**Background**

Small and mid-sized factories want to automate machine tending, packing and light assembly without fences or a robot specialist. They need a six-axis collaborative robot arm with a two-finger gripper, safe to work beside. Integrators and distributors sell it; the customer's own staff unpack it, set it up and keep it running. We plan 7,000 a year. It is a mid-priced product: buyers compare prices, but downtime costs them more.

**Goals**

- Carry 5 kg, gripper included, at a reach of 850 mm.
- Turn every joint ±360° at 180°/s, and return to a point within ±0.05 mm.
- Open the fingers 50 mm and grip with 130 N. Many customers have no compressed air.
- Feel contact at the tool in all six directions, up to 10 N m.
- On loss of power, hold arm and load, sinking no more than 25 mm from rest. A trapped person must still be able to push the dead arm away.
- Let a technician exchange a faulty joint on site within an hour.

**Constraints**

- No more than 26 kg with gripper and mounting, so that two people can lift it.
- Our stand has a top 250 mm square, with eight M5 threads at x = ±88 and y = ±60 and ±90 mm. Foot and mounting stay within it. Some customers instead have mounts with four M8 threads and two 8 mm pins on a 132 mm circle.
- Tools fit to ISO 9409-1-50-4-M6.
- The existing control box gives 48 V, 570 W at most, through one cable, and has a separate 24 V, 2 A output for tools.
- Protection IP54.
- The maker has CNC machining, welding, assembly and test in house, and suppliers for castings, forgings, sheet metal, plastics, composites, rubber, gears, electronics and surface treatment.

## Design

**What the shoulder has to hold**

The worst static case in the brief is the arm stretched out level, with its load at 850 mm. The payload alone puts 5 × 9.81 × 0.85 = 42 N m on the shoulder. With the arm's own weight I estimate 108 N m, so most of the load is the arm itself, and mass far out is what I must save.

One joint size throughout would be simplest to make. But the large reducer and motor weigh 2.34 kg and the small ones 0.56 kg. Large ones in all three wrists add 5.3 kg at about 0.85 m, or 44 N m. The shoulder would then hold 152 N m, above its 150 N m peak. So I use two sizes: three large modules for base, shoulder and elbow, and three small ones for the wrists.

Each module is a frameless 48 V motor behind a hollow strain wave reducer of ratio 101, with the output's crossed roller bearing built in. At 180°/s the motor turns at 3,030 rpm. The large joint gives 130 N m rated and 150 peak, and its reducer bears 140 on average and 204 in repeated peaks. That leaves 42 N m for lifting faster at that reach. The elbow has half the lever, and the base axis is vertical and only accelerates.

Wrist 1 is the tighter case. A 4 kg part at the fingertips has a lever of √(99.7² + 259.6²) = 278 mm, which makes 10.9 N m. Gripper and wrist housings bring it to about 14.5. The small reducer bears 14 on average and 36 in peaks, and the joint gives 28. That pose is for passing through, not for working in all day.

The upper arm is 425 mm and the forearm 392.2 mm between axes. I set them side by side, 131.2 mm apart, so that the forearm folds past the upper tube. In one plane they would collide much earlier.

**Holding without power, yet yielding**

A pin locked solidly into the rotor would hold the arm, but nobody could push it, and a stop at speed would throw the rotor's inertia onto the gear. So a sprung solenoid pin catches a six-armed star, and the star slips between two bronze washers. In the large joints that is 2 × 0.16 × 377 N × 15.2 mm × 101 = 185 N m. With drift and wear I expect 162 to 202, between the 108 it must hold and the gear's 204. The wrists are set to 32.6 N m. Both upper margins are thin, so every clutch is run in and shimmed on a torque rig. The drift is assumed and the gear's own friction comes on top: both have to be measured, and the clutches set lower if a gear sees more than its peak.

**Housings, tubes and seams**

Large housings run to 21,000 a year and wrist housings to the same number, which pays for die casting in A380 with three slides. The deep rooms get 1.2° of draft and the machined seats 0.5 mm of stock. The elbow corner is a hollow bend that no slide can leave, so it is sand-cast in A356 round a core. The caps are moulded in polypropylene with 2 mm walls.

For the links I weigh cored castings against drawn tube. With 5 mm walls, as in the corner, the forearm's straight part would weigh 0.26 kg more than in tube. I take 6061 tube, 82 × 5 and 73 × 3 mm, and weld on forged flares and, at the wrist, a turned collar. At 150 N m the forearm tube sees 150,000 / 11,090 = 13.5 MPa, so even weld-softened metal is far from yielding. Swings of ±13.5 MPa can still tire the welds, whose fatigue life has to be worked out. Teeth and collar holes are cut after welding, so that welding can't twist one end's axis against the other's.

The six large seams have toothed flanges drawn together by two half clamps with 30° flanks. At 4 kN a screw the clamp presses with about π × 4 / tan 38.5° = 15.8 kN. Even the smaller forearm seam, a ring of 36.8 over 32 mm radius, then stays shut up to 15.8 × (36.8² + 32²) / (4 × 36.8) = 255 N m. The wrist seams have only 7 mm of width, too little for such a clamp, so they get a 64 mm pilot, a dowel and eight radial M3 screws. Rubber bands cover all ten seams and come off by hand.

**Wires that twist, and one that doesn't fit**

±360° needs no slip rings. A 48 V pair and a bus pair run from board to board through a tube in each hollow motor shaft, and twist between two rubber grips. In the wrists they take a full turn in 97 mm, and how long they last needs an endurance test. The size is set by the plug: the largest is 7 × 4.2 mm, 8.2 across its corners, and the wrist's lined bore is 8.3.

Each module's board carries its motor bridge and reads two encoders, one on the motor and one on the output. A 19-bit step on the output is 2π × 850 / 524,288 = 0.01 mm at full reach.

The tool connector gives 24 V at 1 A, but the gripper's motor takes 1.8 A at its rated torque. I feed it from the control box's 24 V output through a cable strapped along the arm. That costs freedom of movement, as I admit below.

**Flange and hand**

The last link is a spoked aluminium flexure with eight strain gauge bridges, behind a flange to ISO 9409-1-50-4-M6. An O-ring bridges the flexure's gap and passes a little force, which calibration has to take out.

Without air, the gripper is electric. A left-and-right-hand screw would need the motor laid crosswise or a bevel gear. A pinion between two racks lets the motor stand on the gripper's axis and keeps the fingers centred. Without friction, 130 N on both fingers takes 2 × 130 × 9 mm = 2.3 N m. The fingertips' lever presses the racks into their ways, so I allow 3.6. The ways stay open at their ends, and so racks and pinion are stainless steel, running in grease.

**Building and repairing**

Each module is built and run in on the bench. The arm is then built outward from the base, its harness threaded as it grows. Then the caps close, and gripper and outside cable follow. To exchange a joint, a technician takes off the cap, unplugs the board, frees the harness from its tie and upper grip, rolls back the bands and opens the seams, all from outside. The base bolts directly to the 132 mm circle; for our stand a 195 mm adapter plate goes between.

**Against the brief**

The model that follows lacks two things asked for below, the brake release and the gripper's converter; no arm may ship without the brake release.

- Payload: met as a peak load. A 4 kg part in the fingertips, 1.10 m out, adds about 4 × 9.81 × 0.25 = 10 N m to the shoulder's 108, still under 150. Held all day in wrist 1's worst pose, about 14.5 N m against 14: missed. The controller must learn to work out wrist 1's average torque and refuse a programme that exceeds 14 N m, so that the user changes the pose or lightens the part. The shoulder's reducer reaches full life only up to about 87 N m, so constant work at full stretch cuts it to about (87 / 108)³ = 52 %; a service interval has to be set from that.
- Reach: met. Upper arm, forearm and the next wrist step span 425 + 392.2 + 99.7 = 917 mm.
- ±360°: met by each module, missed by the whole arm. The controller keeps the elbow within about 160°, and the gripper's outside cable has slack for one task only. A 24 V, 2.5 A converter on the tool board, with a connector to match, must replace that cable; its layout has to be worked out, and its heat beside the strain gauges tested. Would 160° at the elbow do for the buyer?
- 180°/s: met joint by joint. One large joint at peak torque and full speed takes 150 × 3.14 = 471 W before losses, so the controller plans all moves within 570 W.
- ±0.05 mm: to be tested.
- Opening: met, 2 × 25 mm. Electric, without air: met.
- 130 N: to be tested. Poorly greased ways may need 5 N m and 2.5 A, more than the 2 A supply and all that the new converter will give. A 4 kg part also needs a friction of 39 / 260 = 0.15 merely to hang still, so heavy parts want shaped or rubbered fingertips. A dropped part can hurt someone, so each finger has a rubber pad, 31 × 13 × 2 mm, glued to its blade, which stands 2 mm back to keep the 50 mm opening. A part that reaches down to the fingers' feet still bears on metal there. The pads' hold on oily parts, and in an emergency stop, has to be tested.
- Feeling contact: to be tested.
- Safe to work beside: not shown. At 180°/s the shoulder alone swings the fingertips at 1.10 × 3.14 = 3.5 m/s. The speeds and forces allowed near people must be worked out and measured to ISO/TS 15066.
- Holding without power: the clutches hold more than the load, and the gripper's motor has its own brake. The stars may turn 60° before they catch, 0.59° at each joint. At full stretch the fingertips lie 1.10, 0.67 and 0.28 m from shoulder, elbow and wrist 1, so they may sink about 21 mm. Pin travel and slip add to it: to be tested against 25 mm.
- Pushing free: missed as it stands, and to be tested once changed. The base yields at up to 202 / 0.85 = 238 N at full reach, but lifting the loaded arm takes up to 365 N, and a push at the elbow about twice the force. That is too much for someone trapped, so the arm needs a release button within the trapped person's reach, and a battery at the control box that keeps both box and arm running. Each brake may let go only once its motor carries the weight. The buttons' places, the battery's size and the control that makes the release safe have to be worked out.
- Exchange within an hour: to be tested.
- Mass: 23.1 kg by estimate, against 26; met if the scales agree.
- Stand: met. The plate is 195 mm square, with holes at x = ±88 and y = ±60 and ±90 mm, and the cable's connector ends 110 mm from the centre, within 125. The 132 mm circle, with four M8 bolts and two 8 mm pins, and the tool flange, with four M6 threads on 50 mm: met.
- Supply: 48 V and 570 W met through the controller's limit; the gripper's motor takes 1.8 of the 2 A while its ways are well greased, and whether the rest feeds its brake and board has to be measured. Once the tool board feeds the gripper, its 24 × 2.5 = 60 W and the converter's loss count towards the 570 W, and the controller must leave room for them.
- IP54: to be tested. Racks and pinion lie outside the sealed room and need cleaning and fresh grease, at an interval still to be found.
- Price: not costed; suppliers must quote for 7,000 a year before release.

design.py (build123d, millimetres) builds the pieces and their assembly, and ends with product, the parts list, where each made piece names the folder of its shop programs. Its other words: bodies: what moves as one, the first standing still; joins: how the copies of a body hold; joints: a tree, each at 0 in the pose drawn; stops: copies that meet at the end of a range; couples: gears, screws, belts and cables; cables: drawn only; order: each copy with the way it comes from, and how far; show: about six seconds of the product at work; stands: false if it is held, hung or bolted down; mounted: what a wall, door or bench holds; yearly: how many are made in a year; spec: the ratings, loads, sizes and flows of such a product; drives: what moves each axis; tools: tool points with their payload. Part 1 of 4:

FILE: design.py
"""Six-axis collaborative arm, 5 kg payload and 850 mm reach, with a two-finger gripper, on an adapter plate."""

from functools import cache
from math import acos, asin, cos, degrees, pi, radians, sin, sqrt, tan
from types import SimpleNamespace as Sizes

from build123d import *


# Axes
SHOULDER_HEIGHT, UPPER_ARM, FOREARM = 162.5, 425, 392.2
SHOULDER_STEP, ELBOW_STEP, WRIST_STEP = 137.8, 131.2, 126.7  # out, back and out again: 133.3 in all
WRIST_LENGTH, FLANGE_LENGTH = 99.7, 99.6
AXES = ("base", "shoulder", "elbow", "wrist 1", "wrist 2", "wrist 3")
POSE = (-28, -101.5, 136, -182, -91, -123)
TRAVEL, SPEED, RATIO = 360, 180, 101

# Adapter plate and base
PLATE, PLATE_THICK, PLATE_CORNER, FIXING_X, FIXING_YS, FIXING_WELL, SPARE_CIRCLE, SMALL_SPARE_CIRCLE = 195, 15, 3, 88, (60, 90), (10, 5.5), 170, 155
FOOT_R, FOOT_HIGH, FLARE_TOP, BOLT_CIRCLE = 74.5, 24, 79, 132
POCKET_FLOOR, POCKET_R, POCKET_FLARE, BOLT_SEAT, BOLT_WELL = 22, 8.5, 45, 14, 14
BASE_BORE_R, BASE_ROOF, COVER_R, COVER_THICK, COVER_SEAT, COVER_CIRCLE = 50, 78, 60, 2, 4, 110
PIN_R, PIN_SLOT, ENTRY_Z, ENTRY_FACE = 66, 9, 14, (23, 1)

# Toothed couplings under the wide bands
BIG = Sizes(skin=57.5, clamp=56.1, peak=47.3, neck=45, bore=42.5, band=13, hose=110, teeth=16, screw_x=51.5)
MID = Sizes(skin=47.2, clamp=45.8, peak=36.8, neck=34.5, bore=32, band=12, hose=90, teeth=12, screw_x=41)
V_FLANK, V_LAND, V_CLEAR, CLAMP_GAP, CLAMP_SEAT, CLAMP_SCREW, NOTCH = 30, 3, 0.4, 0.5, 7, 14, 7.4
TOOTH_TIP, TOOTH_ROOT, TOOTH_FLANK, ODD_TOOTH = 0.7, 1, 30, 1.2
SLEEVE_WIDE, SLEEVE_THICK, SLEEVE_ROOM, SLEEVE_LEAD = 3.8, 1, 0.8, 0.5

# Screwed seams under the narrow bands
SEAM = Sizes(skin=37.3, lip=36, bore=32, play=0.03, band=7, hose=70.5, long=6.8, spigot=10.5, seal_at=8.3, screw_at=3.6, seat=35.85, sink=5.8, screw=10, screws=8, dowel_at=27.5, slot=5.1,
             pilot=5.6, ramp=1.4, seal_bore=31.5)  # the O-ring passes the holes and the slot unsqueezed, and runs up a 20 degree ramp into a smaller bore
SEAM_ANGLES = [360 * (k + 0.5) / SEAM.screws for k in range(SEAM.screws)]
SEAM_ENGAGED = SEAM.bore + SEAM.screw - SEAM.seat

# Joint modules. The origin is where the port's axis (+x) crosses the joint's; the cap is at +z, the output at -z.
LARGE = Sizes(
    name="Large", r=58.5, port_r=BIG.skin, mouth=-63.4, rim=38.5, slope=20, top=66, lean=9, crown=400, corner=8,
    posts=(45, 135, 225, 315), post_r=50, post_wide=6, wall=2.9, window=(12, 22),
    gear_r=55, spline_r=42.5, flex_r=31.25, gear_face=-57, race=-46, brim=-23,  # size 25 hat-type strain wave unit
    thread=4, brim_bolts=(51, 12, 15), brim_dowel=180, brim_screw=30, out_bolts=(38.5, 16), out_screw=14, flange_face=-63.4, flange_hub=-71, flange_r=48,
    deck=-19, hub=-36, hub_r=22, seal_r=17.5, web_r=16.5, bearing=(25, 37, 7), inner_ring=28.8, shim_bore=33, front=-30, rear=15,
    stator_r=42.5, stack=(-13, 13), end_turns=4.5, sleeve_r=45.5, sleeve=18, rotor_r=25, rotor_seat=14, shaft_bore=10, nose_r=11, nose_seal=4, steady=(15, 21, 4),
    star=(21, 26, 2), washer_r=17.5, clip=(23.9, 1.2), coil=(13, 22, 11), ear=14, pin=4, pin_bush=7, stroke=4,
    ring_r=18, head_r=13.5, board_r=53.7, flat=45, pillars=(46, 30), pillar=22, riser=49, port_socket=33, tube_socket=21, motor_socket=(30, -14), lead_hole=(29, -13), lead=4.8, core=2.2,
    watts=600, rated=130, peak=150)  # the reducer bears 140 N m on average and 204 in repeated peaks
SMALL = Sizes(
    name="Small", r=38.2, port_r=SEAM.skin, mouth=-50, rim=23.5, slope=22, top=57, lean=2, crown=200, corner=8,
    posts=(60, 180, 300), post_r=29.8, post_wide=6, wall=2.8, window=(8, 15),
    gear_r=35, spline_r=25, flex_r=17.9, gear_face=-48.5, race=-40, brim=-25,  # size 14 hat-type strain wave unit
    thread=3, brim_bolts=(32, 8, 0), brim_dowel=157.5, brim_screw=20, out_bolts=(22, 8), out_screw=12, flange_face=-59, flange_hub=-59, flange_r=33,
    deck=-21.5, hub=-35, hub_r=15.5, seal_r=12.5, web_r=11.5, bearing=(17, 26, 5), inner_ring=19.9, shim_bore=23, front=-29.5, rear=3,
    stator_r=25, stack=(-16, -2), end_turns=4, sleeve_r=28, sleeve=4.5, rotor_r=15, rotor_seat=9.5, shaft_bore=6.5, nose_r=7.5, nose_seal=3, steady=(12, 18, 4),
    star=(13, 16.5, 1.5), washer_r=12, clip=(16.2, 1), coil=(10, 12, 9), ear=5, pin=3, pin_bush=5, stroke=3.5,
    ring_r=14.5, head_r=11.2, board_r=33.7, flat=29, pillars=(29, 40), pillar=25.5, riser=31.5, port_socket=17, tube_socket=17.3, motor_socket=(17.5, -10), lead_hole=(17.5, -8.5), lead=3.1, core=1.4,
    watts=125, rated=14, peak=28)  # the reducer bears 14 N m on average and 36 in repeated peaks
MODULES = (LARGE, LARGE, LARGE, SMALL, SMALL, SMALL)
LARGE_PORT = SHOULDER_STEP + LARGE.mouth - BIG.band
SHORT_PORT = WRIST_LENGTH + SMALL.mouth - SEAM.band
LONG_PORT = WRIST_STEP + SMALL.mouth - SEAM.band
BLEND, DRAFT, STEEP, STOCK, MOUTH_EDGE = 6, 1.2, 3, 0.5, 0.5  # housings: blend radius, draft of deep and of shallow cores, machining stock, chamfer
CAP_WALL, BEAD, BEAD_HIGH, WELL_R, CAP_GAP = 2, 1.2, 4, 3.6, 0.5
CAP_RELIEF, CAP_RIB, CAP_PAD, CAP_PAD_TOP = 0.5, 1.6, (11, 26), 36  # on the back of the small caps
GASKET, GASKET_ROOM, CAP_WASHER = 3, 2, 0.5  # the foam lies inside the cap's skirt, drawn at its free thickness
WEAR_THICK, WEAR_STEP, WEAR_PLAY, WEAR_TRACK, GEAR_PILOT, SEAL_THICK, SHIELD_THICK, PAD, LUG = 6, 0.7, 0.2, 2, 8, 4, 3, 1.5, 3
WASHER, WAVE, SHIM, STAR_ARMS, END_FLOAT, END_PLAY, KEY_FLAT, CAM_RECESS, STEADY_BALL = 1, 3, 1, 6, 0.3, 0.05, 0.8, 2.5, 1.6
RING_HIGH, RING_LIP, RING_SCREW, RING_SCREW_AT, CONE_SEAT, CONE_TIP, CHIP, AIR_GAP = 6, 1, 6, 200, (1.5, 2.6), 0.75, 1, 0.4
ENCODER_HUB = Sizes(web=1, bore=7.5, shoulder=8.25, relief=0.3, neck=10.5, ring=4)  # in the wrists
PILLAR_R, SHOULDER = 3.5, (4, 3, 6)  # the board's screws: diameter and length of the shoulder, length of the thread
STANDOFF, SHORT_STANDOFF, STANDOFF_ROOM, STUD, BOARD = 40, 30, 7, 7, 1.6
CORD, GROOVE, GROOVE_DEEP, GROOVE_RUNNING = 1.5, 2.1, 1.15, 1.3  # O-rings are squeezed 23 % at rest and 13 % where they run
FIT, BOND = 0.01, 0.04  # a side: close fits, bond lines

# Connectors. No plug fits another kind's socket, and those of the harness pass through the cable tubes
POWER = Sizes(poles=2, rows=1, pitch=3, amps=13, size=(7, 4.2, 7), hole=1.3)
BUS = Sizes(poles=2, rows=1, pitch=1.25, amps=1, size=(4.5, 3.5, 4.5), hole=0.6)
BRAKE = Sizes(poles=2, rows=1, pitch=2.5, amps=3, size=(6.5, 5, 7), hole=0.9)
LARGE.phases = Sizes(poles=3, rows=1, pitch=3.5, amps=16, size=(12, 6.5, 8), hole=1.4)
SMALL.phases = Sizes(poles=3, rows=1, pitch=2.5, amps=8, size=(9, 5, 7), hole=1)
TOOL_IO = Sizes(poles=8, rows=2, pitch=1.25, amps=2.5, size=(6.6, 4.5, 5.5), hole=0.6)
BRIDGES = Sizes(poles=18, rows=2, pitch=1.25, amps=2.5, size=(12.9, 4.5, 5.5), hole=0.6)
HAND_SUPPLY = Sizes(poles=4, rows=2, pitch=2, amps=3, size=(6, 5, 5.5), hole=0.8)
HAND_MOTOR = Sizes(poles=10, rows=2, pitch=1.25, amps=2.5, size=(7.9, 4.5, 5.5), hole=0.6)
PLUG, BUS_AT, TUBE_SOCKET_AT, POWER_CORE, BUS_PAIR, LANE, BEND, LEAST_BEND = 2.5, 6.5, 48, 2.2, 2, 2.4, 8, 6.7

# What holds the harness and keeps it off the metal
BUNDLE = 2 * LANE + POWER_CORE
GRIP = Sizes(high=3, slot=1.9, step=0.5, sunk=2, press=0.15)
HOLDER = Sizes(foot=3, deck=3.7, arm=8, wall=2.5, gap=0.5)
TIE = Sizes(post=7, root=1.5, at=2, wide=2.5, thick=1, head=4)
LINER, LINER_PLAY, LINER_PROUD = 0.3, 0.05, 0.3

# Arm tubes
UPPER = Sizes(r=41, wall=5, cuff=4.5, flare=19, coupling=BIG)
FORE = Sizes(r=36.5, wall=3, cuff=5, flare=16, coupling=MID)
WRIST_FLARE = 12
WELD_LAND, SPIGOT, SPIGOT_WALL, SPIGOT_PLAY, COLLAR_BORE = 5, 4, 3, 0.15, 22.5  # the ends are butt welded to drawn tube over a backing spigot, and polished flush
CORNER_X, CORNER_Z, CORNER_WALL = 63, ELBOW_STEP + LARGE.mouth - BIG.band, 5
UPPER_TUBE = UPPER_ARM - 2 * LARGE_PORT - BIG.band
FORE_TUBE = FOREARM - SHORT_PORT - SEAM.long - CORNER_X - MID.band / 2

# Sensor flange, ISO 9409-1-50-4-M6; z = 0 is its face
FLANGE_R, FLANGE_HIGH, FLANGE_CIRCLE, RECESS_R, RECESS = 31.5, 6.5, 50, 15.75, 6.2
SENSOR_R, SENSOR_END, SENSOR_GAP, SKIRT_R, FLANGE_SINK = 37.5, -11, 0.5, 36, 7
TOOL_SOCKET_Z, TOOL_SOCKET_R, TOOL_SOCKET_FLAT, TOOL_SOCKET_SEAT = -30.7, 35.7, 8.5, 12
SENSOR_BACK = -FLANGE_LENGTH - SMALL.mouth + SEAM.band
FLEXURE, SPOKE, SPOKE_FROM, SPOKE_TO, SENSOR_BORE = (-25, -20), 6, 15, 26, 31
HUB_CIRCLE, HUB_PILOT, TOOL_POST_R, TOOL_STANDOFF, TOOL_BOARD_R, TOOL_FLAT, O_RING_Z = 22, 5, 28, 5, 31.2, 24, -14.3
TOOL_BOARD_Z = FLEXURE[0] - TOOL_STANDOFF  # 2.8 from the hub screws' button heads; the sockets' tails stand 1.2 out of the board

# Gripper; z = 0 is the flange's face, the fingers open along x
GRIPPER_TURN, GRIPPER_R, COUPLING, COUPLING_RECESS, GRIPPER_CIRCLE, GLAND_AT, GLAND_Z, GLAND_FACE = 45, 37.5, 14, 3, 63, 240, 6.8, (14, 0.8)
SHOULDER_Z, WAIST_R, WAIST, HEAD_R, HEAD_FROM, HEAD_TOP, HEAD_FLAT, KEEPER = 40, 25.5, (58, 71), 36, 88, 108, 30, 6
SCALLOPS, SCALLOP_Z, SCALLOP_R, SCALLOP_AT, KEY_HOLE = (27, 153, 207, 333), 36.5, 17.5, 44, 5
BOARD_ROOM, MOTOR_ROOM, GRIPPER_POST_R, GRIPPER_STANDOFF = (26, 29), (18, 91), 22, 12
BOSS_R, BOSS_HIGH, HAND_GASKET, HAND_GASKET_ROOM, FACE_SEAL, COUPLING_SEAT, COUPLING_FLOOR = 35.5, 1.5, 1.5, 1, 59, 6, 12  # the foam is drawn at its free thickness
HEAT_PAD = Sizes(wide=6, long=15, thick=4, r=21.3, angle=208)  # between the gripper's board and the coupling's floor, drawn at its free thickness
MOTOR_R, GEARHEAD, MOTOR_LONG, MOTOR_BRAKE, MOTOR_BOLTS, MOTOR_PILOT, MOTOR_FLANGE, SCREW_SEAL, MOTOR_LEAD = 16, 40, 17, (13, 14), 26, (8, 2), 3, 1, 14.5
RACK_FLOOR, RACK_Y, RIB_Y, RACK_X, RACK_TOP, RACK_EDGE, TEETH_RELIEF = 97, (8, 21.5), (12, 18), (-5, 38), 116, 0.4, (2.4, 0.5)
GEAR_MODULE, PINION_TEETH, PINION_WIDE, PINION_BORE, KEYWAY, BACKLASH, SLIDE = 1, 18, 10, 6, (4, 2), 0.08, 0.05
STROKE, FINGER_THICK, FINGER_WIDE, FINGER_TIP, FINGER_FOOT, FINGER_ROOT, FINGER_EDGE, FINGER_KEY, FINGER_SCREWS = 25, 5, 14, 160, 7, 4, 0.4, 1, (28.3, 34.7)
KEEPER_SCREWS, COVER_SCREWS, FINGER_SCREW, STOP_SUNK = (14, 24.5), 24, 12, 3.8
FINGER_PAD = Sizes(thick=2, wide=13, long=31, tip=1)  # the blade stands back by its thickness; it ends so far below the fingertip
RIB_MID, RACK_SHOULDER, PITCH_R = sum(RIB_Y) / 2, HEAD_TOP - 2 * SLIDE, GEAR_MODULE * PINION_TEETH / 2

# Cable straps: distance along the link, width, bearing of the clip
UPPER_STRAPS, FORE_STRAPS = ((207, 20, 55), (298, 14, 20)), ((159, 14, 0), (291, 20, -15))
STRAP, SADDLE, CLIP_EYE, GUIDE_EYE, EYE_AT, TOOL_CABLE = 1.5, 3, 7, 31, 14, 4.5

# Standard parts: pitch, clearance hole, head diameter, key
METRIC = {2.5: (0.45, 2.9, 4.5, 2), 3: (0.5, 3.4, 5.5, 2.5), 4: (0.7, 4.5, 7, 3), 5: (0.8, 5.5, 8.5, 4), 6: (1, 6.6, 10, 5), 8: (1.25, 8.5, 13, 6)}
DOWEL, DOWEL_LONG, TIGHT, DOWEL_PLAY = 3, 8, 0.02, 0.2  # the hole that keeps a dowel is reamed under size; beside a close pilot, its mate has play
UP = (Align.CENTER, Align.CENTER, Align.MIN)
FLIP = Rot(180, 0, 0)


# ---------------------------------------------------------------- shared features

def slope(angle):
    return tan(radians(angle))


def polar(r, angle, *z):
    return (r * cos(radians(angle)), r * sin(radians(angle)), *z)


def circle_of(r, count, first=0):
    return [polar(r, first + 360 * k / count) for k in range(count)]


def on_top(points, z):
    """Seats on a face that looks up."""
    return [Pos(x, y, z) for x, y in points]


def below(points, z):
    """Seats on a face that looks down."""
    return [Pos(x, y, z) * FLIP for x, y in points]


def port_frame(x):
    """On the port's axis, looking out of it."""
    return Location(Plane(origin=(x, 0, 0), x_dir=(0, 0, 1), z_dir=(1, 0, 0)))


def radial(r, angle, z):
    return Pos(0, 0, z) * Rot(0, 0, angle) * port_frame(r)


def seam_seats(r, z):
    return [radial(r, angle, z) for angle in SEAM_ANGLES]


def outline(points):
    """A face through points. A third number rounds that corner, or chamfers it if negative."""
    with BuildSketch() as sketch:
        with BuildLine():
            Polyline([p[:2] for p in points], close=True)
        make_face()
        for x, y, size in (p for p in points if len(p) == 3):
            corner = sketch.vertices().sort_by_distance((x, y, 0))[0]
            fillet(corner, size) if size > 0 else chamfer(corner, -size)
    return sketch.face()


def turned(points):
    """A body of revolution about z through (radius, height) points."""
    section = Plane.XZ * outline(points)
    with BuildPart() as body:
        revolve(section, Axis.Z)
    return body.part


def ring_section(inner, outer, z0, z1, edge=0):
    ends = (-edge,) if edge else ()
    bore = ends if inner else ()
    return [(inner, z0, *bore), (outer, z0, *ends), (outer, z1, *ends), (inner, z1, *bore)]


def ring(inner, outer, z0, z1, edge=0):
    return turned(ring_section(inner, outer, z0, z1, edge))


def prism(face, z0, z1, taper=0):
    base = Pos(0, 0, z0) * face
    with BuildPart() as body:
        with BuildSketch(Plane.XY.offset(z0)):
            add(base)
        extrude(amount=z1 - z0, taper=taper)
    return body.part


def spoke(start, end, width, angle):
    """A round-ended bar along a radius."""
    with BuildSketch() as bar:
        with Locations(polar((start + end) / 2, angle)):
            SlotCenterToCenter(end - start, width, rotation=angle)
    return bar.face()


def drill(seats, d, depth, bore=None, point=True):
    """Drills the piece in hand at each seat; bore is a counterbore's diameter and depth."""
    mouth = [(bore[0] / 2, 0), (bore[0] / 2, -bore[1]), (d / 2, -bore[1])] if bore else [(d / 2, 0)]
    tool = turned([(0, 0), *mouth, (d / 2, -depth), (0, -depth - point * d / 2 * slope(20))])
    add([seat * tool for seat in seats], mode=Mode.SUBTRACT)


def sink(seats, d):
    """Countersinks the piece in hand at 90 degrees."""
    tool = turned([(0, 0.2), (d / 2 + 0.2, 0.2), (d / 4, -d / 4), (0, -d / 4)])
    add([seat * tool for seat in seats], mode=Mode.SUBTRACT)


def groove_section(r, floor, z):
    """An O-ring's groove in a diameter, from below upward."""
    return [(r, z - GROOVE / 2), (floor, z - GROOVE / 2), (floor, z + GROOVE / 2), (r, z + GROOVE / 2)]


def seam_spigot():
    """Section of a screwed seam's spigot from its shoulder, at z = 0, to its tip."""
    r, nose = SEAM.bore - SEAM.play, SEAM.seal_bore - SEAM.play  # 64 and 63 H7/f7
    return [(r, 0), (r, SEAM.pilot - 0.2), (nose, SEAM.pilot + 0.6), *groove_section(nose, SEAM.seal_bore - GROOVE_DEEP, SEAM.seal_at), (nose, SEAM.spigot, -0.5)]


def seat_dowel(seat, depth):
    drill([seat], DOWEL - 0.2, depth + 1, (DOWEL - TIGHT, depth))


def tap_depths(m, engaged):
    """Depth of the thread and of its core hole, for a screw that goes in so far."""
    return round(engaged + 1.5 * METRIC[m][0] + 0.1, 1), round(engaged + 3.5 * METRIC[m][0] + 0.1, 1)


def tap(seats, m, engaged):
    thread, core = tap_depths(m, engaged)
    drill(seats, round(m - METRIC[m][0] + 0.001, 1), core, (m, thread))


def v_flange(c):
    """Section of a coupling's flange from its bore to its neck; z = 0 is the pitch plane of the teeth."""
    return [(c.bore, TOOTH_TIP), (c.peak - SLEEVE_LEAD, TOOTH_TIP), (c.peak, TOOTH_TIP - SLEEVE_LEAD), (c.peak, -V_LAND),
            (c.neck, -V_LAND - (c.peak - c.neck) * slope(V_FLANK)), (c.neck, -c.band / 2)]


def tooth_gaps(c):
    """From and to of each gap, in degrees. One wide tooth lets the coupling close in one position only."""
    half = 180 / c.teeth
    return [(half * ODD_TOOTH, 2 * half), *[((2 * k + 1) * half, (2 * k + 2) * half) for k in range(1, c.teeth - 1)], (360 - half * ODD_TOOTH, 360)]


def tooth_gap(c, start, end):
    rise = 2 * TOOTH_TIP
    with BuildPart() as gap:
        with BuildSketch(Plane.XY.offset(rise)):
            Polygon(polar(c.bore - 2, start), polar(c.peak + 2, start), polar(c.peak + 2, end), polar(c.bore - 2, end), align=None)
            offset(amount=rise * slope(TOOTH_FLANK), kind=Kind.INTERSECTION)
        extrude(amount=-rise - TOOTH_ROOT, taper=TOOTH_FLANK)
    return gap.part


def cut_teeth(c, frame=Location()):
    add([frame * tooth_gap(c, *gap) for gap in tooth_gaps(c)], mode=Mode.SUBTRACT)


def sheared(solid, angle):
    """Raises the +x side of a solid, keeping its plan."""
    return solid.solid().transform_geometry(Matrix([[1, 0, 0, 0], [0, 1, 0, 0], [slope(angle), 0, 1, 0], [0, 0, 0, 1]]))


# ---------------------------------------------------------------- sizes that follow from a module's

def stack_up(j):
    j.shaft_r, j.bearing_r, j.bearing_wide = j.bearing[0] / 2, j.bearing[1] / 2, j.bearing[2]
    j.seat_r, j.shield = j.bearing_r + FIT, j.sleeve + SHIELD_THICK
    j.pin_z = j.shield + PAD + j.coil[2] / 2
    j.star_z = j.pin_z - j.star[2] / 2
    j.spring_z = j.star_z + j.star[2] + WASHER
    j.clips = (j.star_z - WASHER - j.clip[1], j.spring_z + WAVE + SHIM)
    j.lug_y = j.star[1] + 1
    j.coil_y = j.lug_y + LUG + 0.7
    j.ears = [(side * (j.coil[0] / 2 + 3), j.coil_y + j.ear) for side in (-1, 1)]
    j.board = j.shield + j.pillar
    j.board_top = j.board + BOARD
    j.tube_r, j.steady_r, j.steady_wide = j.steady[0] / 2, j.steady[1] / 2, j.steady[2]
    j.ring_face, j.out_ring = j.board - CHIP - AIR_GAP, j.board_top + CHIP + AIR_GAP
    j.motor_ring = j.ring_face - RING_HIGH - (0 if j is LARGE else ENCODER_HUB.web + j.steady_wide)
    j.shaft_end, j.tube_end = j.motor_ring + RING_HIGH - RING_LIP, j.out_ring + RING_HIGH - RING_LIP
    j.steady_z = j.clips[0] - j.steady_wide if j is LARGE else j.shaft_end + ENCODER_HUB.web
    j.tube_seat, j.tube_bore = j.tube_r - 0.25, j.tube_r - 1.5
    j.holder = j.out_ring + RING_HIGH + HOLDER.gap
    j.grip_r, j.grips = j.tube_bore + GRIP.step, (j.flange_hub + GRIP.sunk, j.holder + HOLDER.deck - GRIP.high)
    j.nose = j.gear_face - j.nose_seal
    j.cam = (j.gear_face + 1, j.race)
    j.cam_r, j.cam_flat, j.clutch_flat = j.shaft_r - 0.5, j.nose_r + 0.05, j.shaft_r - KEY_FLAT
    j.cam_clip, j.clip_deep = j.cam[0] + CAM_RECESS - j.clip[1], j.shaft_r - j.clip[0] / 2
    j.post_xy = [polar(j.post_r, a) for a in j.posts]
    j.cap_posts = [(x, y, SHORT_STANDOFF if j is LARGE and x < 0 else STANDOFF) for x, y in j.post_xy]
    j.pillar_xy = [polar(j.pillars[0], half + side * j.pillars[1]) for side in (1, -1) for half in (0, 180)]
    j.holder_arms = [180 + side * j.pillars[1] for side in (1, -1)]
    j.dowel = polar(j.out_bolts[0], 180 / j.out_bolts[1] * (1 if j is LARGE else 0.7))
    j.gear_dowel = polar(j.brim_bolts[0], j.brim_dowel)
    j.brake_lead = (0, j.coil_y + j.coil[1] - 2)
    j.brake_socket = (0, j.brake_lead[1] - 9.5)
    ports = (Pos(j.port_socket, 0), Rot(0, 0, TUBE_SOCKET_AT) * Pos(j.tube_socket, 0))
    j.power_seats, j.bus_seats = ([port * Pos(0, y) * Rot(0, 0, 90) for port in ports] for y in (0, BUS_AT))
    j.motor_seats, j.brake_seats = [Pos(*j.motor_socket) * Rot(0, 0, 90)], [Pos(*j.brake_socket)]
    j.head = (-j.head_r, 0)
    j.face_r = j.board_r + 0.5
    j.out_seat = j.gear_face - 6.4
    j.seal_z, j.seal_bore = j.mouth + WEAR_TRACK, 2 * j.flange_r - 2.5


stack_up(LARGE)
stack_up(SMALL)
SEAM_SHOULDER = SMALL.mouth - SEAM.band + SEAM.long
SEAM_HOLES = SEAM.long - SEAM.screw_at  # from a spigot's shoulder


# ---------------------------------------------------------------- plate and base

BASE_BOLTS = circle_of(BOLT_CIRCLE / 2, 4, 45)
BASE_PINS = circle_of(PIN_R, 2, 90)
SPARE_HOLES = circle_of(SPARE_CIRCLE / 2, 4, 45)
SMALL_SPARE_HOLES = [polar(SMALL_SPARE_CIRCLE / 2, angle) for angle in (60, 120, 240, 300)]
PLATE_HOLES = [(x, side * y) for x in (-FIXING_X, FIXING_X) for side in (-1, 1) for y in FIXING_YS]
COVER_HOLES = circle_of(COVER_CIRCLE / 2, 6, 30)  # the cable's entry lies midway between two
BASE_PITCH_Z = SHOULDER_HEIGHT + LARGE.mouth - BIG.band / 2
ENTRY = radial(FOOT_R - ENTRY_FACE[1], 180, ENTRY_Z)


def make_adapter_plate():
    with BuildPart() as plate:
        Box(PLATE, PLATE, PLATE_THICK, align=UP)
        chamfer(plate.edges().filter_by(Axis.Z), PLATE_CORNER)
        drill(on_top(SMALL_SPARE_HOLES, PLATE_THICK), 6, PLATE_THICK)  # M6
        drill(on_top(BASE_BOLTS + SPARE_HOLES, PLATE_THICK), 8, PLATE_THICK)  # M8
        drill(on_top(BASE_PINS, PLATE_THICK), 8 - TIGHT, PLATE_THICK)
        drill(on_top(PLATE_HOLES, PLATE_THICK), METRIC[5][1], PLATE_THICK, FIXING_WELL)
    return plate.part


def base_section():
    shoulder = BASE_PITCH_Z - BIG.band / 2
    return [*[(r, BASE_PITCH_Z + z) for r, z in v_flange(BIG)], (BIG.skin, shoulder, -0.3), (BIG.skin, FLARE_TOP, 20), (FOOT_R, FOOT_HIGH, 10), (FOOT_R, 0, -0.5),
            (COVER_R + 0.3, 0, -0.3), (COVER_R + 0.3, COVER_SEAT), (BASE_BORE_R + GROOVE, COVER_SEAT), (BASE_BORE_R + GROOVE, COVER_SEAT + GROOVE_DEEP),
            (BASE_BORE_R, COVER_SEAT + GROOVE_DEEP), (BASE_BORE_R, BASE_ROOF, 3), (BIG.bore, BASE_ROOF)]


def bolt_pocket():
    apex, reach = BOLT_CIRCLE / 2 - POCKET_R / sin(radians(POCKET_FLARE)), FOOT_R + 4
    half = (reach - apex) * slope(POCKET_FLARE)
    return [(reach, half), (apex, 0, POCKET_R), (reach, -half)]


def pin_slot():
    """The second pin only clocks the base."""
    play = (PIN_SLOT - 8) / 2
    return spoke(PIN_R - play, PIN_R + play, 8 + 2 * FIT, -90)


def make_base():
    with BuildPart() as base:
        add(turned(base_section()))
        pocket = prism(outline(bolt_pocket()), POCKET_FLOOR, BASE_PITCH_Z)
        with PolarLocations(0, 4, 45):
            add(pocket, mode=Mode.SUBTRACT)
        drill(on_top(BASE_BOLTS, POCKET_FLOOR), METRIC[8][1], POCKET_FLOOR, (BOLT_WELL, POCKET_FLOOR - BOLT_SEAT))
        drill(below(BASE_PINS[:1], 0), 7.8, 11, (8 + 2 * FIT, 10))
        add(prism(pin_slot(), 0, 10), mode=Mode.SUBTRACT)
        tap(below(COVER_HOLES, COVER_SEAT), 3, 5)
        drill([radial(FOOT_R, 180, ENTRY_Z)], *ENTRY_FACE, point=False)
        drill([ENTRY], 14.5, FOOT_R - BASE_BORE_R + 2, (16, 11))  # M16 x 1.5 for the cable's feed-through
        cut_teeth(BIG, Pos(0, 0, BASE_PITCH_Z))
    return base.part


def make_base_cover():
    with BuildPart() as cover:
        Cylinder(COVER_R, COVER_THICK, align=UP)
        drill(on_top(COVER_HOLES, COVER_THICK), METRIC[3][1], COVER_THICK)
    return cover.part


# ---------------------------------------------------------------- joint housings

def rim_plane(j, lift=0):
    return Plane(Pos(0, 0, j.rim + lift) * Rot(0, -j.slope, 0))


def housing_skin(j, port, mouth):
    """The T of barrel and port with its blend, cut off at the cap's slanted seam."""
    with BuildPart() as skin:
        Cylinder(j.r, 180, rotation=(0, 0, 180))
        with BuildSketch(Plane(port_frame(0))):
            Circle(j.port_r)
        extrude(amount=100)
        fillet(skin.edges().filter_by(GeomType.BSPLINE), BLEND)
        split(bisect_by=rim_plane(j), keep=Keep.BOTTOM)
        split(bisect_by=Plane.YZ.offset(port), keep=Keep.BOTTOM)
        split(bisect_by=Plane.XY.offset(mouth), keep=Keep.TOP)
    return skin.part


def gear_room(j):
    """The gear's room as cast, round the hub of the front bearing."""
    web, floor, seat, wall, end = j.hub + SEAL_THICK - STOCK, j.brim + 0.5, j.brim - STOCK, j.gear_r - 0.3, j.mouth - 5
    return turned([(0, web), (j.seal_r - STOCK - 0.2, web), (j.seal_r - STOCK, j.hub), (j.hub_r, j.hub), (j.hub_r + (floor - j.hub) * slope(STEEP), floor, 0.8),
                   (j.spline_r, floor), (j.spline_r + 1, seat), (wall - (seat - end) * slope(DRAFT), seat, 0.8), (wall, end), (0, end)])


def motor_room(j):
    """The room under the cap as cast: bearing and stator seats, and a ribbed gap round the stator's sleeve."""
    web, seat, step, top = j.hub + SEAL_THICK - STOCK, j.front + STOCK, j.stack[0] + STOCK, j.sleeve + STOCK
    wall, end = j.r - j.wall, j.rim + j.r * slope(j.slope) + 3
    with BuildPart() as room:
        add(turned([(0, web), (j.web_r - STOCK - 0.2, web), (j.web_r - STOCK, seat), (j.bearing_r - STOCK - 0.5, seat), (j.bearing_r - STOCK, j.deck),
                    (j.stator_r - 1.5, j.deck, 0.8), (j.stator_r - 1.1, step), (j.stator_r - 0.3 - (top - step) * slope(DRAFT), step), (j.stator_r - 0.3, top),
                    (j.sleeve_r, top), (j.sleeve_r + (top - j.deck) * slope(DRAFT), j.deck, 1.2), (wall - (end - j.deck) * slope(DRAFT), j.deck, 1.2), (wall, end), (0, end)]))
        gap = ring(j.sleeve_r - 1, j.r + 10, j.deck - 1, end)
        _, count, first = j.brim_bolts
        for angle in sorted({*j.posts, *(first + 360 * k / count for k in range(count))}):
            high, wide, draft = (top, j.post_wide, DRAFT) if angle in j.posts else (j.race + j.brim_screw + j.thread + 1.5, j.thread + 3, STEEP)
            add(prism(spoke(j.sleeve_r - 6, j.r, wide, angle), high, j.deck - 0.5, -draft) & gap, mode=Mode.SUBTRACT)
    return room.part


def port_room(j, port):
    """The port's hollow as cast, with the window that lets the harness into the barrel."""
    end, (window_z, window_r) = port + 12, j.window
    bore = (BIG.bore if j is LARGE else SEAM.seal_bore) - 0.3
    with BuildPart() as room:
        add(port_frame(0) * turned([(0, 5), (bore - (end - 5) * slope(DRAFT), 5), (bore, end), (0, end)]))
        if j is LARGE:  # a pocket between the coupling's neck and the skin keeps the walls even
            deep, inner, outer = 30, BIG.peak + STOCK + 0.3, j.port_r - 2.7
            add(port_frame(port) * turned([(inner + deep * slope(DRAFT), -deep, 1.5), (outer - deep * slope(DRAFT), -deep, 1.5), (outer, 0), (inner, 0)]))
        Cylinder(j.r - 0.2, 200, rotation=(0, 0, 180), mode=Mode.SUBTRACT)
        start = j.sleeve_r + 1.5
        add(Pos(0, 0, window_z) * port_frame(0) * turned([(0, start), (window_r - 1, start), (window_r, j.r + 2), (0, j.r + 2)]))
    return room.part


def port_stock(j):
    """Section of the coupling's neck or the seam's lip as cast."""
    r, long = (BIG.peak + STOCK + 0.3, BIG.band / 2 + TOOTH_TIP) if j is LARGE else (SEAM.lip + STOCK + 0.2, SEAM.long)
    return [(0, 0), (r, 0), (r - 0.3, long + STOCK), (0, long + STOCK)]


@cache
def housing_casting(size, port):
    j = LARGE if size == LARGE.name else SMALL
    with BuildPart() as casting:
        add(housing_skin(j, port, j.mouth - STOCK))
        add(port_frame(port) * turned(port_stock(j)))
        for room in (gear_room(j), motor_room(j), port_room(j, port)):
            add(room, mode=Mode.SUBTRACT)
    return casting.part


def gear_seat(j):
    """Bored from the mouth inward: the wear ring's step, a clearance, the gear's pilot and its bolting face."""
    step, clear, pilot = j.gear_r + WEAR_STEP, j.gear_r + 0.2, j.brim - GEAR_PILOT
    return [(step + 0.3, j.mouth), (step, j.mouth + 0.3), (step, j.mouth + WEAR_THICK), (clear, j.mouth + WEAR_THICK), (clear, pilot - 1), (j.gear_r, pilot),
            (j.gear_r, j.brim), (j.spline_r - 1, j.brim)]


def mouth_edge(j):
    return [(j.r - MOUTH_EDGE, j.mouth), (j.r + MOUTH_EDGE, j.mouth + 2 * MOUTH_EDGE)]


def seal_seat(j):
    return [(j.seal_r + 0.4, j.hub), (j.seal_r, j.hub + 0.4), (j.seal_r, j.hub + SEAL_THICK), (j.web_r, j.hub + SEAL_THICK), (j.web_r, j.front + 1)]


def lip_seats():
    """The turned outside and the bored inside of a screwed seam's lip; z = 0 is its shoulder."""
    step, floor = SEAM.long - SEAM.pilot, SEAM.long - SEAM.spigot - 0.4
    return ([(SEAM.lip - 0.3, SEAM.long), (SEAM.lip, SEAM.long - 0.3), (SEAM.lip, 0), (SEAM.lip + 5, 0)],
            [(SEAM.bore + 0.4, SEAM.long), (SEAM.bore, SEAM.long - 1), (SEAM.bore, step), (SEAM.seal_bore, step - SEAM.ramp), (SEAM.seal_bore, floor), (SEAM.bore - 2, floor)])


def turn_coupling(c, frame):
    """Turns a cast neck of the piece in hand to a V-flange, and cuts its teeth."""
    back = -c.band / 2
    add(frame * turned([(0, back), (c.bore, back), *v_flange(c), (c.skin + 5, back), (c.skin + 5, 10), (0, 10)]), mode=Mode.SUBTRACT)
    cut_teeth(c, frame)


def housing(j, port):
    with BuildPart() as body:
        add(housing_casting(j.name, port))
        add(turned([(j.r + MOUTH_EDGE, j.mouth - 2), *mouth_edge(j)[::-1], *gear_seat(j), (j.spline_r - 1, j.mouth - 2)]), mode=Mode.SUBTRACT)
        add(turned([(0, j.hub), *seal_seat(j), (0, j.front + 1)]), mode=Mode.SUBTRACT)
        for r, floor, top in ((j.seat_r, j.front, j.deck), (j.stator_r, j.stack[0], j.sleeve)):
            add(turned([(0, floor), (r, floor), (r, top - 0.4), (r + 0.4, top), (0, top)]), mode=Mode.SUBTRACT)
        add(ring(0, j.face_r, j.sleeve, j.sleeve + 1), mode=Mode.SUBTRACT)
        tap(below(circle_of(*j.brim_bolts), j.brim), j.thread, j.race + j.brim_screw - j.brim)
        tap(on_top(j.post_xy, j.sleeve), 3, STUD - SHIELD_THICK)
        drill(below([j.gear_dowel], j.brim), DOWEL - TIGHT, j.deck - j.brim + 1, point=False)
        if j is LARGE:
            turn_coupling(BIG, port_frame(port + BIG.band / 2))
        else:
            outside, inside = lip_seats()
            add(port_frame(port) * turned([*inside[::-1], *outside, (SEAM.lip + 5, 10), (SEAM.bore - 2, 10)]), mode=Mode.SUBTRACT)
            drill_lip(port_frame(port))
    return body.part


def drill_lip(frame):
    """Countersinks the lip of the piece in hand, so that its screws seat without play, and slots it for the spigot's dowel."""
    seats = [frame * seat for seat in seam_seats(SEAM.lip, SEAM.screw_at)]
    drill(seats, METRIC[3][1], SEAM.lip - SEAM.bore + 0.3, point=False)
    sink(seats, SEAM.sink)
    side = [(SEAM.long - SEAM.slot, DOWEL / 2 + FIT), (SEAM.long - 0.4, DOWEL / 2 + FIT), (SEAM.long + 0.6, DOWEL / 2 + FIT + 1)]
    add(frame * port_frame(0) * prism(outline([(z, -y) for z, y in side] + side[::-1]), SEAM.bore - 1, SEAM.lip + 1), mode=Mode.SUBTRACT)


def make_large_housing():
    return housing(LARGE, LARGE_PORT)


def make_wrist_housing():
    return housing(SMALL, SHORT_PORT)


def make_long_wrist_housing():
    return housing(SMALL, LONG_PORT)


# ---------------------------------------------------------------- caps

def dome(j, inset):
    """The cap's drafted wall, round corner and leaning crown, inset from the outside."""
    r, crown, top, bottom = j.r - 1.1 - inset, j.crown - inset, j.top - inset, j.rim - 24
    with BuildPart() as body:
        with BuildSketch(Plane.YZ) as section:
            with BuildLine():
                edge = (r, top - crown + sqrt(crown ** 2 - r ** 2))
                RadiusArc((0, top), edge, crown)
                Polyline(edge, (j.r + 0.5 - inset, bottom), (0, bottom), (0, top))
            make_face()
            fillet(section.vertices().sort_by_distance((*edge, 0))[0], j.corner - inset)
        revolve(axis=Axis.Z)
    return sheared(body.part, j.lean)


def cap_wells(j, grow):
    """The notches that the screws sit in, or grown by the wall, the bosses under them."""
    return [prism(spoke(j.post_r, j.r + 8, 2 * (WELL_R + grow), angle), j.shield + long + CAP_WALL - grow, j.top + 12, -STEEP)
            for angle, (_, _, long) in zip(j.posts, j.cap_posts)]


def cap_relief(j):
    """A rib from the rear screw's well down to the bead, and a raised pad beside it."""
    skin, back = dome(j, -CAP_RELIEF), -j.r - 5
    return [skin & prism(outline([(back, y0), (front, y0), (front, y1), (back, y1)]), 0, top, 0.5)
            for front, y0, y1, top in ((-j.post_r, -CAP_RIB / 2, CAP_RIB / 2, j.top), (-j.r / 2, *CAP_PAD, CAP_PAD_TOP))]


def cap_outside(j):
    z = j.rim + CAP_GAP
    bead = Rot(0, 0, 90) * turned([(0, z - 2), (j.r + BEAD + 0.1, z - 2), (j.r + BEAD - 0.15, z + BEAD_HIGH - 0.7, 2), (j.r - 2.5, z + BEAD_HIGH + 2), (0, z + BEAD_HIGH + 2)])
    with BuildPart() as body:
        add(dome(j, 0))
        add(sheared(bead, j.slope))
        if j is SMALL:
            add(cap_relief(j))
        split(bisect_by=rim_plane(j, CAP_GAP))
        add(cap_wells(j, 0), mode=Mode.SUBTRACT)
    return body.part


def cap_inside(j):
    ledge = j.rim + GASKET_ROOM / cos(radians(j.slope))
    recess = Rot(0, 0, 90) * turned([(0, j.rim - 1), (j.r + 0.3, j.rim - 1), (j.r + 0.15, ledge, 0.5), (0, ledge)])
    with BuildPart() as room:
        add(dome(j, CAP_WALL))
        add(sheared(recess, j.slope))
        add(cap_wells(j, CAP_WALL), mode=Mode.SUBTRACT)
        with Locations([(x, y, j.shield + long) for x, y, long in j.cap_posts]):
            Cylinder(METRIC[3][1] / 2, CAP_WALL, align=UP)
    return room.part


def cap(j):
    with BuildPart() as body:
        add(cap_outside(j))
        add(cap_inside(j), mode=Mode.SUBTRACT)
    return body.part


def gasket_edges(j):
    """Half axes of the gasket's outer and inner edge."""
    return [(r / cos(radians(j.slope)), r) for r in (j.r - 0.2, j.r - 3.3)]


def gasket_seat(j):
    return Location(rim_plane(j)) * Pos(GASKET_ROOM / 2 * slope(j.slope), 0, 0)


def cap_gasket(j):
    outer, inner = gasket_edges(j)
    with BuildPart() as gasket:
        with BuildSketch():
            Ellipse(*outer)
            Ellipse(*inner, mode=Mode.SUBTRACT)
        extrude(amount=GASKET)
    return gasket.part


def make_large_cap():
    return cap(LARGE)


def make_small_cap():
    return cap(SMALL)


def make_large_cap_gasket():
    return cap_gasket(LARGE)


def make_small_cap_gasket():
    return cap_gasket(SMALL)


# ---------------------------------------------------------------- inside the joints

def output_flange_section(j):
    seal_r, floor, bore = j.nose_r + 3, j.nose - 0.5, j.tube_seat
    inside = [*groove_section(j.flange_r, j.flange_r + WEAR_PLAY - GROOVE_RUNNING, j.seal_z), (j.flange_r, j.gear_face + 2.5, -0.3), (j.spline_r, j.gear_face + 2.5, -0.4),
              (j.spline_r, j.gear_face), (seal_r, j.gear_face, -0.4), (seal_r, floor), (bore, floor), (bore, j.flange_hub)]
    if j is LARGE:
        return [*inside, (bore + 4, j.flange_hub, -0.3), (bore + 4, j.flange_face), (BIG.bore, j.flange_face), *[(r, j.mouth - BIG.band / 2 - z) for r, z in v_flange(BIG)], (j.flange_r, j.mouth)]
    rim = SEAM.seal_bore - SPIGOT_WALL
    return [*inside, (rim, j.flange_face), (rim, SEAM_SHOULDER - SEAM.spigot), *[(r, SEAM_SHOULDER - z, *corner) for r, z, *corner in seam_spigot()[::-1]], (j.flange_r, SEAM_SHOULDER)]


def output_flange(j):
    bolts = circle_of(*j.out_bolts)
    with BuildPart() as flange:
        add(turned(output_flange_section(j)))
        drill(below([j.dowel], j.flange_face), DOWEL - TIGHT, j.gear_face - j.flange_face, point=False)
        if j is LARGE:
            drill(below(bolts, j.flange_face), METRIC[j.thread][1], j.gear_face - j.flange_face, point=False)
            cut_teeth(BIG, Pos(0, 0, j.mouth - BIG.band / 2) * FLIP)
        else:
            drill(below(bolts, j.flange_face), METRIC[j.thread][1], j.gear_face - j.flange_face, (6, j.out_seat - j.flange_face), point=False)
            tap(seam_seats(SEAM.bore, SEAM_SHOULDER - SEAM_HOLES), 3, SEAM_ENGAGED)
            seat_dowel(radial(SEAM.bore, 0, SEAM_SHOULDER - SEAM_HOLES), SEAM.bore - SEAM.dowel_at)
    return flange.part


def cable_tube_section(j):
    """One end is bonded into the output flange; the other floats in a ball bearing of the rotor and carries the encoder ring. The hard coat leaves it 0.01 a side there."""
    seat, floor, journal, ledge = j.tube_seat - 3 * FIT, j.nose - 0.5, j.tube_r - 2 * FIT, j.grips[0] + GRIP.high
    return [(j.tube_bore, ledge), (j.grip_r, ledge), (j.grip_r, j.flange_hub, -0.3), (seat, j.flange_hub, -0.3), (seat, floor), (journal, floor),
            (journal, j.tube_end, -0.3), (j.tube_bore, j.tube_end, -0.3)]


def ring_screw_seat(r, z=0):
    """On the axis of the set screw of an encoder ring that stands on z."""
    return radial(r, 0, z + (RING_HIGH - RING_LIP) / 2)


def cone_seat(j):
    return ring_screw_seat(j.tube_r - 2 * FIT, j.out_ring)


def cable_tube(j):
    with BuildPart() as tube:
        add(turned(cable_tube_section(j)))
        drill([cone_seat(j)], CONE_SEAT[0], 2)  # the set screw's cone keys the ring here, and finds the same zero after a repair
        sink([cone_seat(j)], CONE_SEAT[1])
    return tube.part


def tube_liner(j):
    """Lies between the lower grip and the cable holder, and stands out of the encoder ring, so that the twisting wires touch no metal."""
    r = j.tube_bore - LINER_PLAY
    return ring(r - LINER, r, j.grips[0] + GRIP.high, j.out_ring + RING_HIGH + LINER_PROUD)


def cable_grip(j):
    """Stretched over the plugs and pressed into its seat, it squeezes the three wires; their pull draws it onto the seat's ledge."""
    with BuildPart() as grip:
        add(turned([(0, 0), (j.grip_r + GRIP.press, 0, -0.3), (j.grip_r + GRIP.press, GRIP.high), (0, GRIP.high)]))
        with BuildSketch():
            SlotOverall(BUNDLE, GRIP.slot, rotation=90)
        extrude(amount=GRIP.high, mode=Mode.SUBTRACT)
    return grip.part

def holder_section(j):
    """From the eye along the underside to the foot, and back along the top."""
    top, foot, back, toe = j.holder + HOLDER.deck, j.board_top + HOLDER.foot, j.pillars[0] - HOLDER.arm / 2, j.pillars[0] + HOLDER.arm
    leg, bore = back - HOLDER.wall, j.tube_bore - LINER_PLAY - LINER
    return [(bore, j.holder), (leg - 0.3, j.holder, 1), (leg, j.board_top, -1.2), (toe, j.board_top), (toe, foot), (back, foot, 0.4), (back - 0.3, top, 4),
            (j.grip_r, top, -0.3), (j.grip_r, j.grips[1]), (bore, j.grips[1])]


def cable_holder(j):
    """Stands on two of the board's pillars, and holds the upper grip still over the turning tube."""
    with BuildPart() as holder:
        for angle in j.holder_arms:
            add(prism(spoke(0, j.pillars[0], HOLDER.arm, angle), j.board_top, j.holder + HOLDER.deck, DRAFT))
        eye = j.grip_r + HOLDER.wall
        with Locations((0, 0, j.holder)):
            Cone(eye, eye - HOLDER.deck * slope(DRAFT), HOLDER.deck, align=UP)
        add(turned(holder_section(j)), mode=Mode.INTERSECT)
        drill(on_top(j.pillar_xy[1::2], j.board_top + HOLDER.foot), SHOULDER[0] + 0.2, HOLDER.foot, point=False)
    return holder.part


def encoder_hub_section():
    j, hub = SMALL, ENCODER_HUB
    bore, seat, top, relief = j.shaft_r + 2 * FIT, j.steady_r - FIT / 2, j.steady_z + j.steady_wide, j.steady_z - hub.relief
    return [(bore, j.motor_ring, -0.3), (j.ring_r, j.motor_ring, -0.3), (j.ring_r, j.shaft_end, -0.3), (hub.neck, j.shaft_end), (hub.neck, top, -0.3), (seat, top, -0.3),
            (seat, j.steady_z), (hub.shoulder, j.steady_z), (hub.shoulder, relief), (hub.bore, relief), (hub.bore, j.shaft_end), (bore, j.shaft_end)]


def make_encoder_hub():
    """A wrist's motor shaft is too slim to take the cable tube's bearing, so this hub on its end carries it, inside the motor's encoder ring."""
    with BuildPart() as hub:
        add(turned(encoder_hub_section()))
        drill([ring_screw_seat(SMALL.ring_r, SMALL.motor_ring)], 3, SMALL.ring_r - SMALL.shaft_r + 0.5)
    return hub.part


def motor_shaft_section(j, stock=0):
    """With stock: as turned, before the seats are ground."""
    journal, nose, cam, rotor, collar = j.shaft_r + FIT / 2 + stock, j.nose_r + stock, j.cam_r - FIT + stock, j.rotor_seat - 2 * FIT + stock, j.rotor_seat + 1
    front, (low, high), wide = j.front + j.bearing_wide, j.clips, j.clip[1] + 0.1
    groove = lambda r, size, z: [(r, z), (size - j.clip_deep, z), (size - j.clip_deep, z + wide), (r, z + wide)]
    seat, way_in, top = j.steady_r - FIT / 2 - stock, j.steady_r + 0.05, j.steady_z + j.steady_wide  # the cable tube's bearing
    bore = [(way_in, j.shaft_end, -0.3), (way_in, top + 0.5), (seat, top - 4 * stock), (seat, j.steady_z), (j.shaft_bore, j.steady_z)] if j is LARGE else [(j.shaft_bore, j.shaft_end, -0.3)]
    return [(j.shaft_bore, j.nose), (nose, j.nose, -0.3), (nose, j.cam[0]), (cam, j.cam[0], -0.25), *groove(cam, j.cam_r, j.cam_clip - 0.1), (cam, j.cam[1]), (journal, j.cam[1], -0.2),
            (journal, front), (rotor, front, -0.3), (rotor, j.stack[1] + 0.5), (collar, j.stack[1] + 0.5), (collar, j.rear, -0.8), (journal, j.rear),
            *groove(journal, j.shaft_r, low), *groove(journal, j.shaft_r, high - 0.1), (journal, j.shaft_end, -0.3), *bore]


def motor_shaft(j):
    with BuildPart() as shaft:
        add(turned(motor_shaft_section(j)))
        with Locations((j.cam_flat, 0, j.cam[1])):  # drives the wave generator
            Box(5, 20, 20, align=(Align.MIN, Align.CENTER, Align.MAX), mode=Mode.SUBTRACT)
        with Locations((j.clutch_flat, 0, j.clips[0])):  # keys the friction washers
            Box(5, 20, 20, align=(Align.MIN, Align.CENTER, Align.MIN), mode=Mode.SUBTRACT)
    return shaft.part


def shield_section(j, stock=0):
    """With stock: as cast. The spigot centres the rear bearing on the stator's bore."""
    seat, lip, hub, spigot = j.rear + j.bearing_wide + END_FLOAT, j.rear + j.bearing_wide + 1.8, j.bearing_r + 2.5, j.sleeve - 1.5
    lean = 0.4 * stock
    return [(j.web_r, lip), (j.web_r + 0.15, seat), *([(j.web_r + 0.2, seat - stock)] if stock else []), (j.seat_r - stock - lean, seat - stock),
            (j.seat_r - stock + lean, j.rear, *([] if stock else [-0.4])), (hub, j.rear), (hub + 0.2, j.sleeve + 0.3), (j.stator_r - 2.2, j.sleeve + 0.3), (j.stator_r - 2, spigot),
            (j.stator_r - FIT + stock, spigot, *([] if stock else [-0.3])), (j.stator_r - FIT + stock + lean, j.sleeve - stock), (j.board_r, j.sleeve - stock),
            *([(j.board_r, j.sleeve)] if stock else []), (j.board_r - 0.2, j.shield), (hub + 0.2, j.shield), (hub, lip)]


def lead_slot(j):
    """The motor's cores slip in from the side with their plug on."""
    return Pos(*j.lead_hole) * prism(spoke(0, j.flat + 2 - j.lead_hole[0], j.core + 0.3, 0), j.sleeve - 2, j.shield + 0.5, -STEEP)


def tie_outline(j, front, grow=0):
    """Round the shield's tie post, as far out as front."""
    back, half, r = j.flat - TIE.root - grow, BUNDLE / 2 + grow, POWER_CORE / 2 + grow
    return outline([(back, -half, r), (front + grow, -half, r), (front + grow, half, r), (back, half, r)])


def motor_shield(j, stock=0):
    with BuildPart() as shield:
        add(turned(shield_section(j, stock)))
        (left, y), (right, _) = j.ears
        add(prism(outline([(left - 3, j.lug_y + 1, 1), (right + 3, j.lug_y + 1, 1), (right + 3, y + 4, 2), (left - 3, y + 4, 2)]), j.shield, j.shield + PAD, STEEP))
        half = j.pin_bush / 2 + 2
        lug = outline([(-half, j.lug_y - 0.4, 1), (half, j.lug_y - 0.4, 1), (half, j.lug_y + LUG + 0.3, 1), (-half, j.lug_y + LUG + 0.3, 1)])
        add(prism(lug, j.shield, j.pin_z + half, 2))  # its bush takes the star's blow off the solenoid
        add(prism(outline([(j.flat, -30), (j.r + 5, -30), (j.r + 5, 30), (j.flat, 30)]), j.sleeve - 1, j.shield + 1, -STEEP), mode=Mode.SUBTRACT)
        post = tie_outline(j, j.riser - POWER_CORE / 2, (TIE.at - TIE.post) * slope(DRAFT))
        add(prism(post, j.shield + TIE.post, j.sleeve - stock, -DRAFT))  # the wires to the port are tied to it
        with Locations([(x, y, j.shield) for x, y in j.pillar_xy]):  # these carry the board and the cable holder, but not the cap
            Cone(PILLAR_R + j.pillar * slope(DRAFT), PILLAR_R - stock * slope(DRAFT), j.pillar + stock, align=UP)
        with Locations((*j.lead_hole, j.sleeve + 0.3)):
            Cone(j.lead / 2 + 0.8, j.lead / 2 + 1, SHIELD_THICK - 0.3, align=UP, mode=Mode.SUBTRACT)
        add(lead_slot(j), mode=Mode.SUBTRACT)
        if not stock:
            drill(on_top(j.post_xy, j.shield), METRIC[3][1], SHIELD_THICK, point=False)
            drill(on_top(j.ears, j.shield + PAD), 2.5, SHIELD_THICK + PAD, point=False)
            drill([radial(j.coil_y, 90, j.pin_z)], j.pin_bush, LUG + 1.5, point=False)
            tap(on_top(j.pillar_xy, j.board), 3, sum(SHOULDER[1:]) - BOARD)
            drill(on_top(j.pillar_xy, j.board), SHOULDER[0] - 0.2, 2.4, (SHOULDER[0], 1.8))
    return shield.part


def star_outline(j):
    """The arms widen toward their tips, so that each flank lies along the pin as it strikes it and cannot push it back."""
    root, tip, thick = j.star
    pin = lambda r: asin(j.pin / 2 / r)
    half = lambda r: degrees(1.1 * thick / root + pin(root) - pin(r))
    return [(*polar(r, 360 * k / STAR_ARMS + side * half(r)), 0.5 * thick) for k in range(STAR_ARMS) for r, side in ((root, -1), (tip, -1), (tip, 1), (root, 1))]


def brake_star(j):
    with BuildPart() as star:
        add(prism(outline(star_outline(j)), 0, j.star[2]))
        Hole(j.shaft_r + 0.12)
    return star.part


def washer_bore(j):
    with BuildSketch() as bore:
        Circle(j.shaft_r + 0.1)
        with Locations((j.clutch_flat + 0.1, 0)):
            Rectangle(5, 30, align=(Align.MIN, Align.CENTER), mode=Mode.SUBTRACT)
    return bore.face()


def friction_washer(j):
    with BuildPart() as washer:
        Cylinder(j.washer_r, WASHER, align=UP)
        add(prism(washer_bore(j), 0, WASHER), mode=Mode.SUBTRACT)
    return washer.part


def board_outline(j):
    with BuildSketch() as board:
        Circle(j.board_r)
        Circle(j.tube_r + 0.8, mode=Mode.SUBTRACT)
        with Locations((j.flat, 0)):  # the harness and the motor's lead pass here
            Rectangle(20, 100, align=(Align.MIN, Align.CENTER), mode=Mode.SUBTRACT)
        add(spoke(j.brake_lead[1], j.r, 4, 90), mode=Mode.SUBTRACT)
        add([spoke(j.post_r, j.r, STANDOFF_ROOM, angle) for angle in j.posts], mode=Mode.SUBTRACT)  # the cap's standoffs pass without touching
    return board.face()


def pillar_holes(j):
    """Two opposite holes fit the shoulders of their screws, and so locate the read heads."""
    return list(zip(j.pillar_xy, [SHOULDER[0] + play for play in (2 * FIT, 2 * FIT, 0.3, 0.3)]))


def post_holes(points):
    return [(at, 3.2) for at in points]


def circuit_board(shape, holes):
    with BuildPart() as board:
        add(prism(shape, 0, BOARD))
        for at, d in holes:
            drill(on_top([at], BOARD), d, BOARD)
    return board.part


def wear_ring_section(j):
    """The output flange's greased seal runs in its hard anodised bore. It grows with the housing, and its bond line both holds and seals it."""
    inner, outer, top = j.flange_r + WEAR_PLAY, j.gear_r + WEAR_STEP - BOND, j.mouth + WEAR_THICK
    return [(inner, j.mouth), (outer, j.mouth), (outer, top, -0.3), (inner + 0.6, top), (inner, top - 1.6)]


def make_large_output_flange():
    return output_flange(LARGE)


def make_small_output_flange():
    return output_flange(SMALL)


def make_large_cable_tube():
    return cable_tube(LARGE)


def make_small_cable_tube():
    return cable_tube(SMALL)


def make_large_tube_liner():
    return tube_liner(LARGE)


def make_small_tube_liner():
    return tube_liner(SMALL)


def make_large_cable_grip():
    return cable_grip(LARGE)


def make_small_cable_grip():
    return cable_grip(SMALL)


def make_large_cable_holder():
    return cable_holder(LARGE)


def make_small_cable_holder():
    return cable_holder(SMALL)


def make_large_motor_shaft():
    return motor_shaft(LARGE)


def make_small_motor_shaft():
    return motor_shaft(SMALL)


def make_large_motor_shield():
    return motor_shield(LARGE)


def make_small_motor_shield():
    return motor_shield(SMALL)


def make_large_brake_star():
    return brake_star(LARGE)


def make_small_brake_star():
    return brake_star(SMALL)


def make_large_friction_washer():
    return friction_washer(LARGE)


def make_small_friction_washer():
    return friction_washer(SMALL)


def make_large_drive_board():
    return circuit_board(board_outline(LARGE), pillar_holes(LARGE))


def make_small_drive_board():
    return circuit_board(board_outline(SMALL), pillar_holes(SMALL))


def make_large_wear_ring():
    return turned(wear_ring_section(LARGE))


def make_small_wear_ring():
    return turned(wear_ring_section(SMALL))


# ---------------------------------------------------------------- clamps, bands, tubes and the elbow's corner

def clamp_section(c):
    half, lip, bottom = c.band / 2 - 0.5, c.neck + V_CLEAR, c.peak + SLEEVE_ROOM
    wide, narrow = (V_LAND + (c.peak - r) * slope(V_FLANK) for r in (lip, bottom))
    return [(lip, -half), (c.clamp, -half, -0.4), (c.clamp, half, -0.4), (lip, half), (lip, wide), (bottom, narrow), (bottom, -narrow), (lip, -wide)]


def clamp_seat(c, side=1, y=CLAMP_SEAT):
    return Pos(side * c.screw_x, y, 0) * Rot(-90 * side, 0, 0)


def half_clamp(c):
    """At 4 kN a screw, its seat bears 167 MPa and the lips 85; the forging yields at 430 once it is aged to T6."""
    with BuildPart() as clamp:
        add(turned(clamp_section(c)))
        split(bisect_by=Plane.XZ.offset(-CLAMP_GAP), keep=Keep.BOTTOM)
        add(clamp_seat(c) * prism(spoke(0, 10, NOTCH, 0), 0, c.clamp), mode=Mode.SUBTRACT)
        drill([clamp_seat(c)], 4.3, CLAMP_SEAT)
        tap([clamp_seat(c, -1, CLAMP_GAP)], 4, CLAMP_SCREW - CLAMP_SEAT - CLAMP_GAP)
    return clamp.part


def make_large_half_clamp():
    return half_clamp(BIG)


def make_forearm_half_clamp():
    return half_clamp(MID)


def coupling_seal(c):
    """A rubber sleeve over the teeth, which the half clamps squeeze onto both flanges."""
    return ring(c.peak, c.peak + SLEEVE_THICK, -SLEEVE_WIDE / 2, SLEEVE_WIDE / 2)


def make_large_coupling_seal():
    return coupling_seal(BIG)


def make_forearm_coupling_seal():
    return coupling_seal(MID)


def rubber_band(hose, skin, wide):
    """A flat rubber ring at its free size, 2 % smaller than what it is stretched over."""
    return ring(hose / 2, skin, 0.15 - wide / 2, wide / 2 - 0.15)


def make_wide_band():
    return rubber_band(BIG.hose, BIG.skin, BIG.band)


def make_forearm_band():
    return rubber_band(MID.hose, MID.skin, MID.band)


def make_narrow_band():
    return rubber_band(SEAM.hose, SEAM.skin + 0.3, SEAM.long)


def weld_at(t):
    """How far a flare's weld lies from the pitch plane of its teeth."""
    return t.coupling.band / 2 + t.flare + WELD_LAND


def weld_end(t, z):
    """Section of the end that meets a tube at z, from the outside round the backing spigot."""
    bore = t.r - t.wall
    return [(t.r, z), (bore - SPIGOT_PLAY, z), (bore - SPIGOT_PLAY, z - SPIGOT, -0.5), (bore - SPIGOT_WALL, z - SPIGOT, -0.5)]
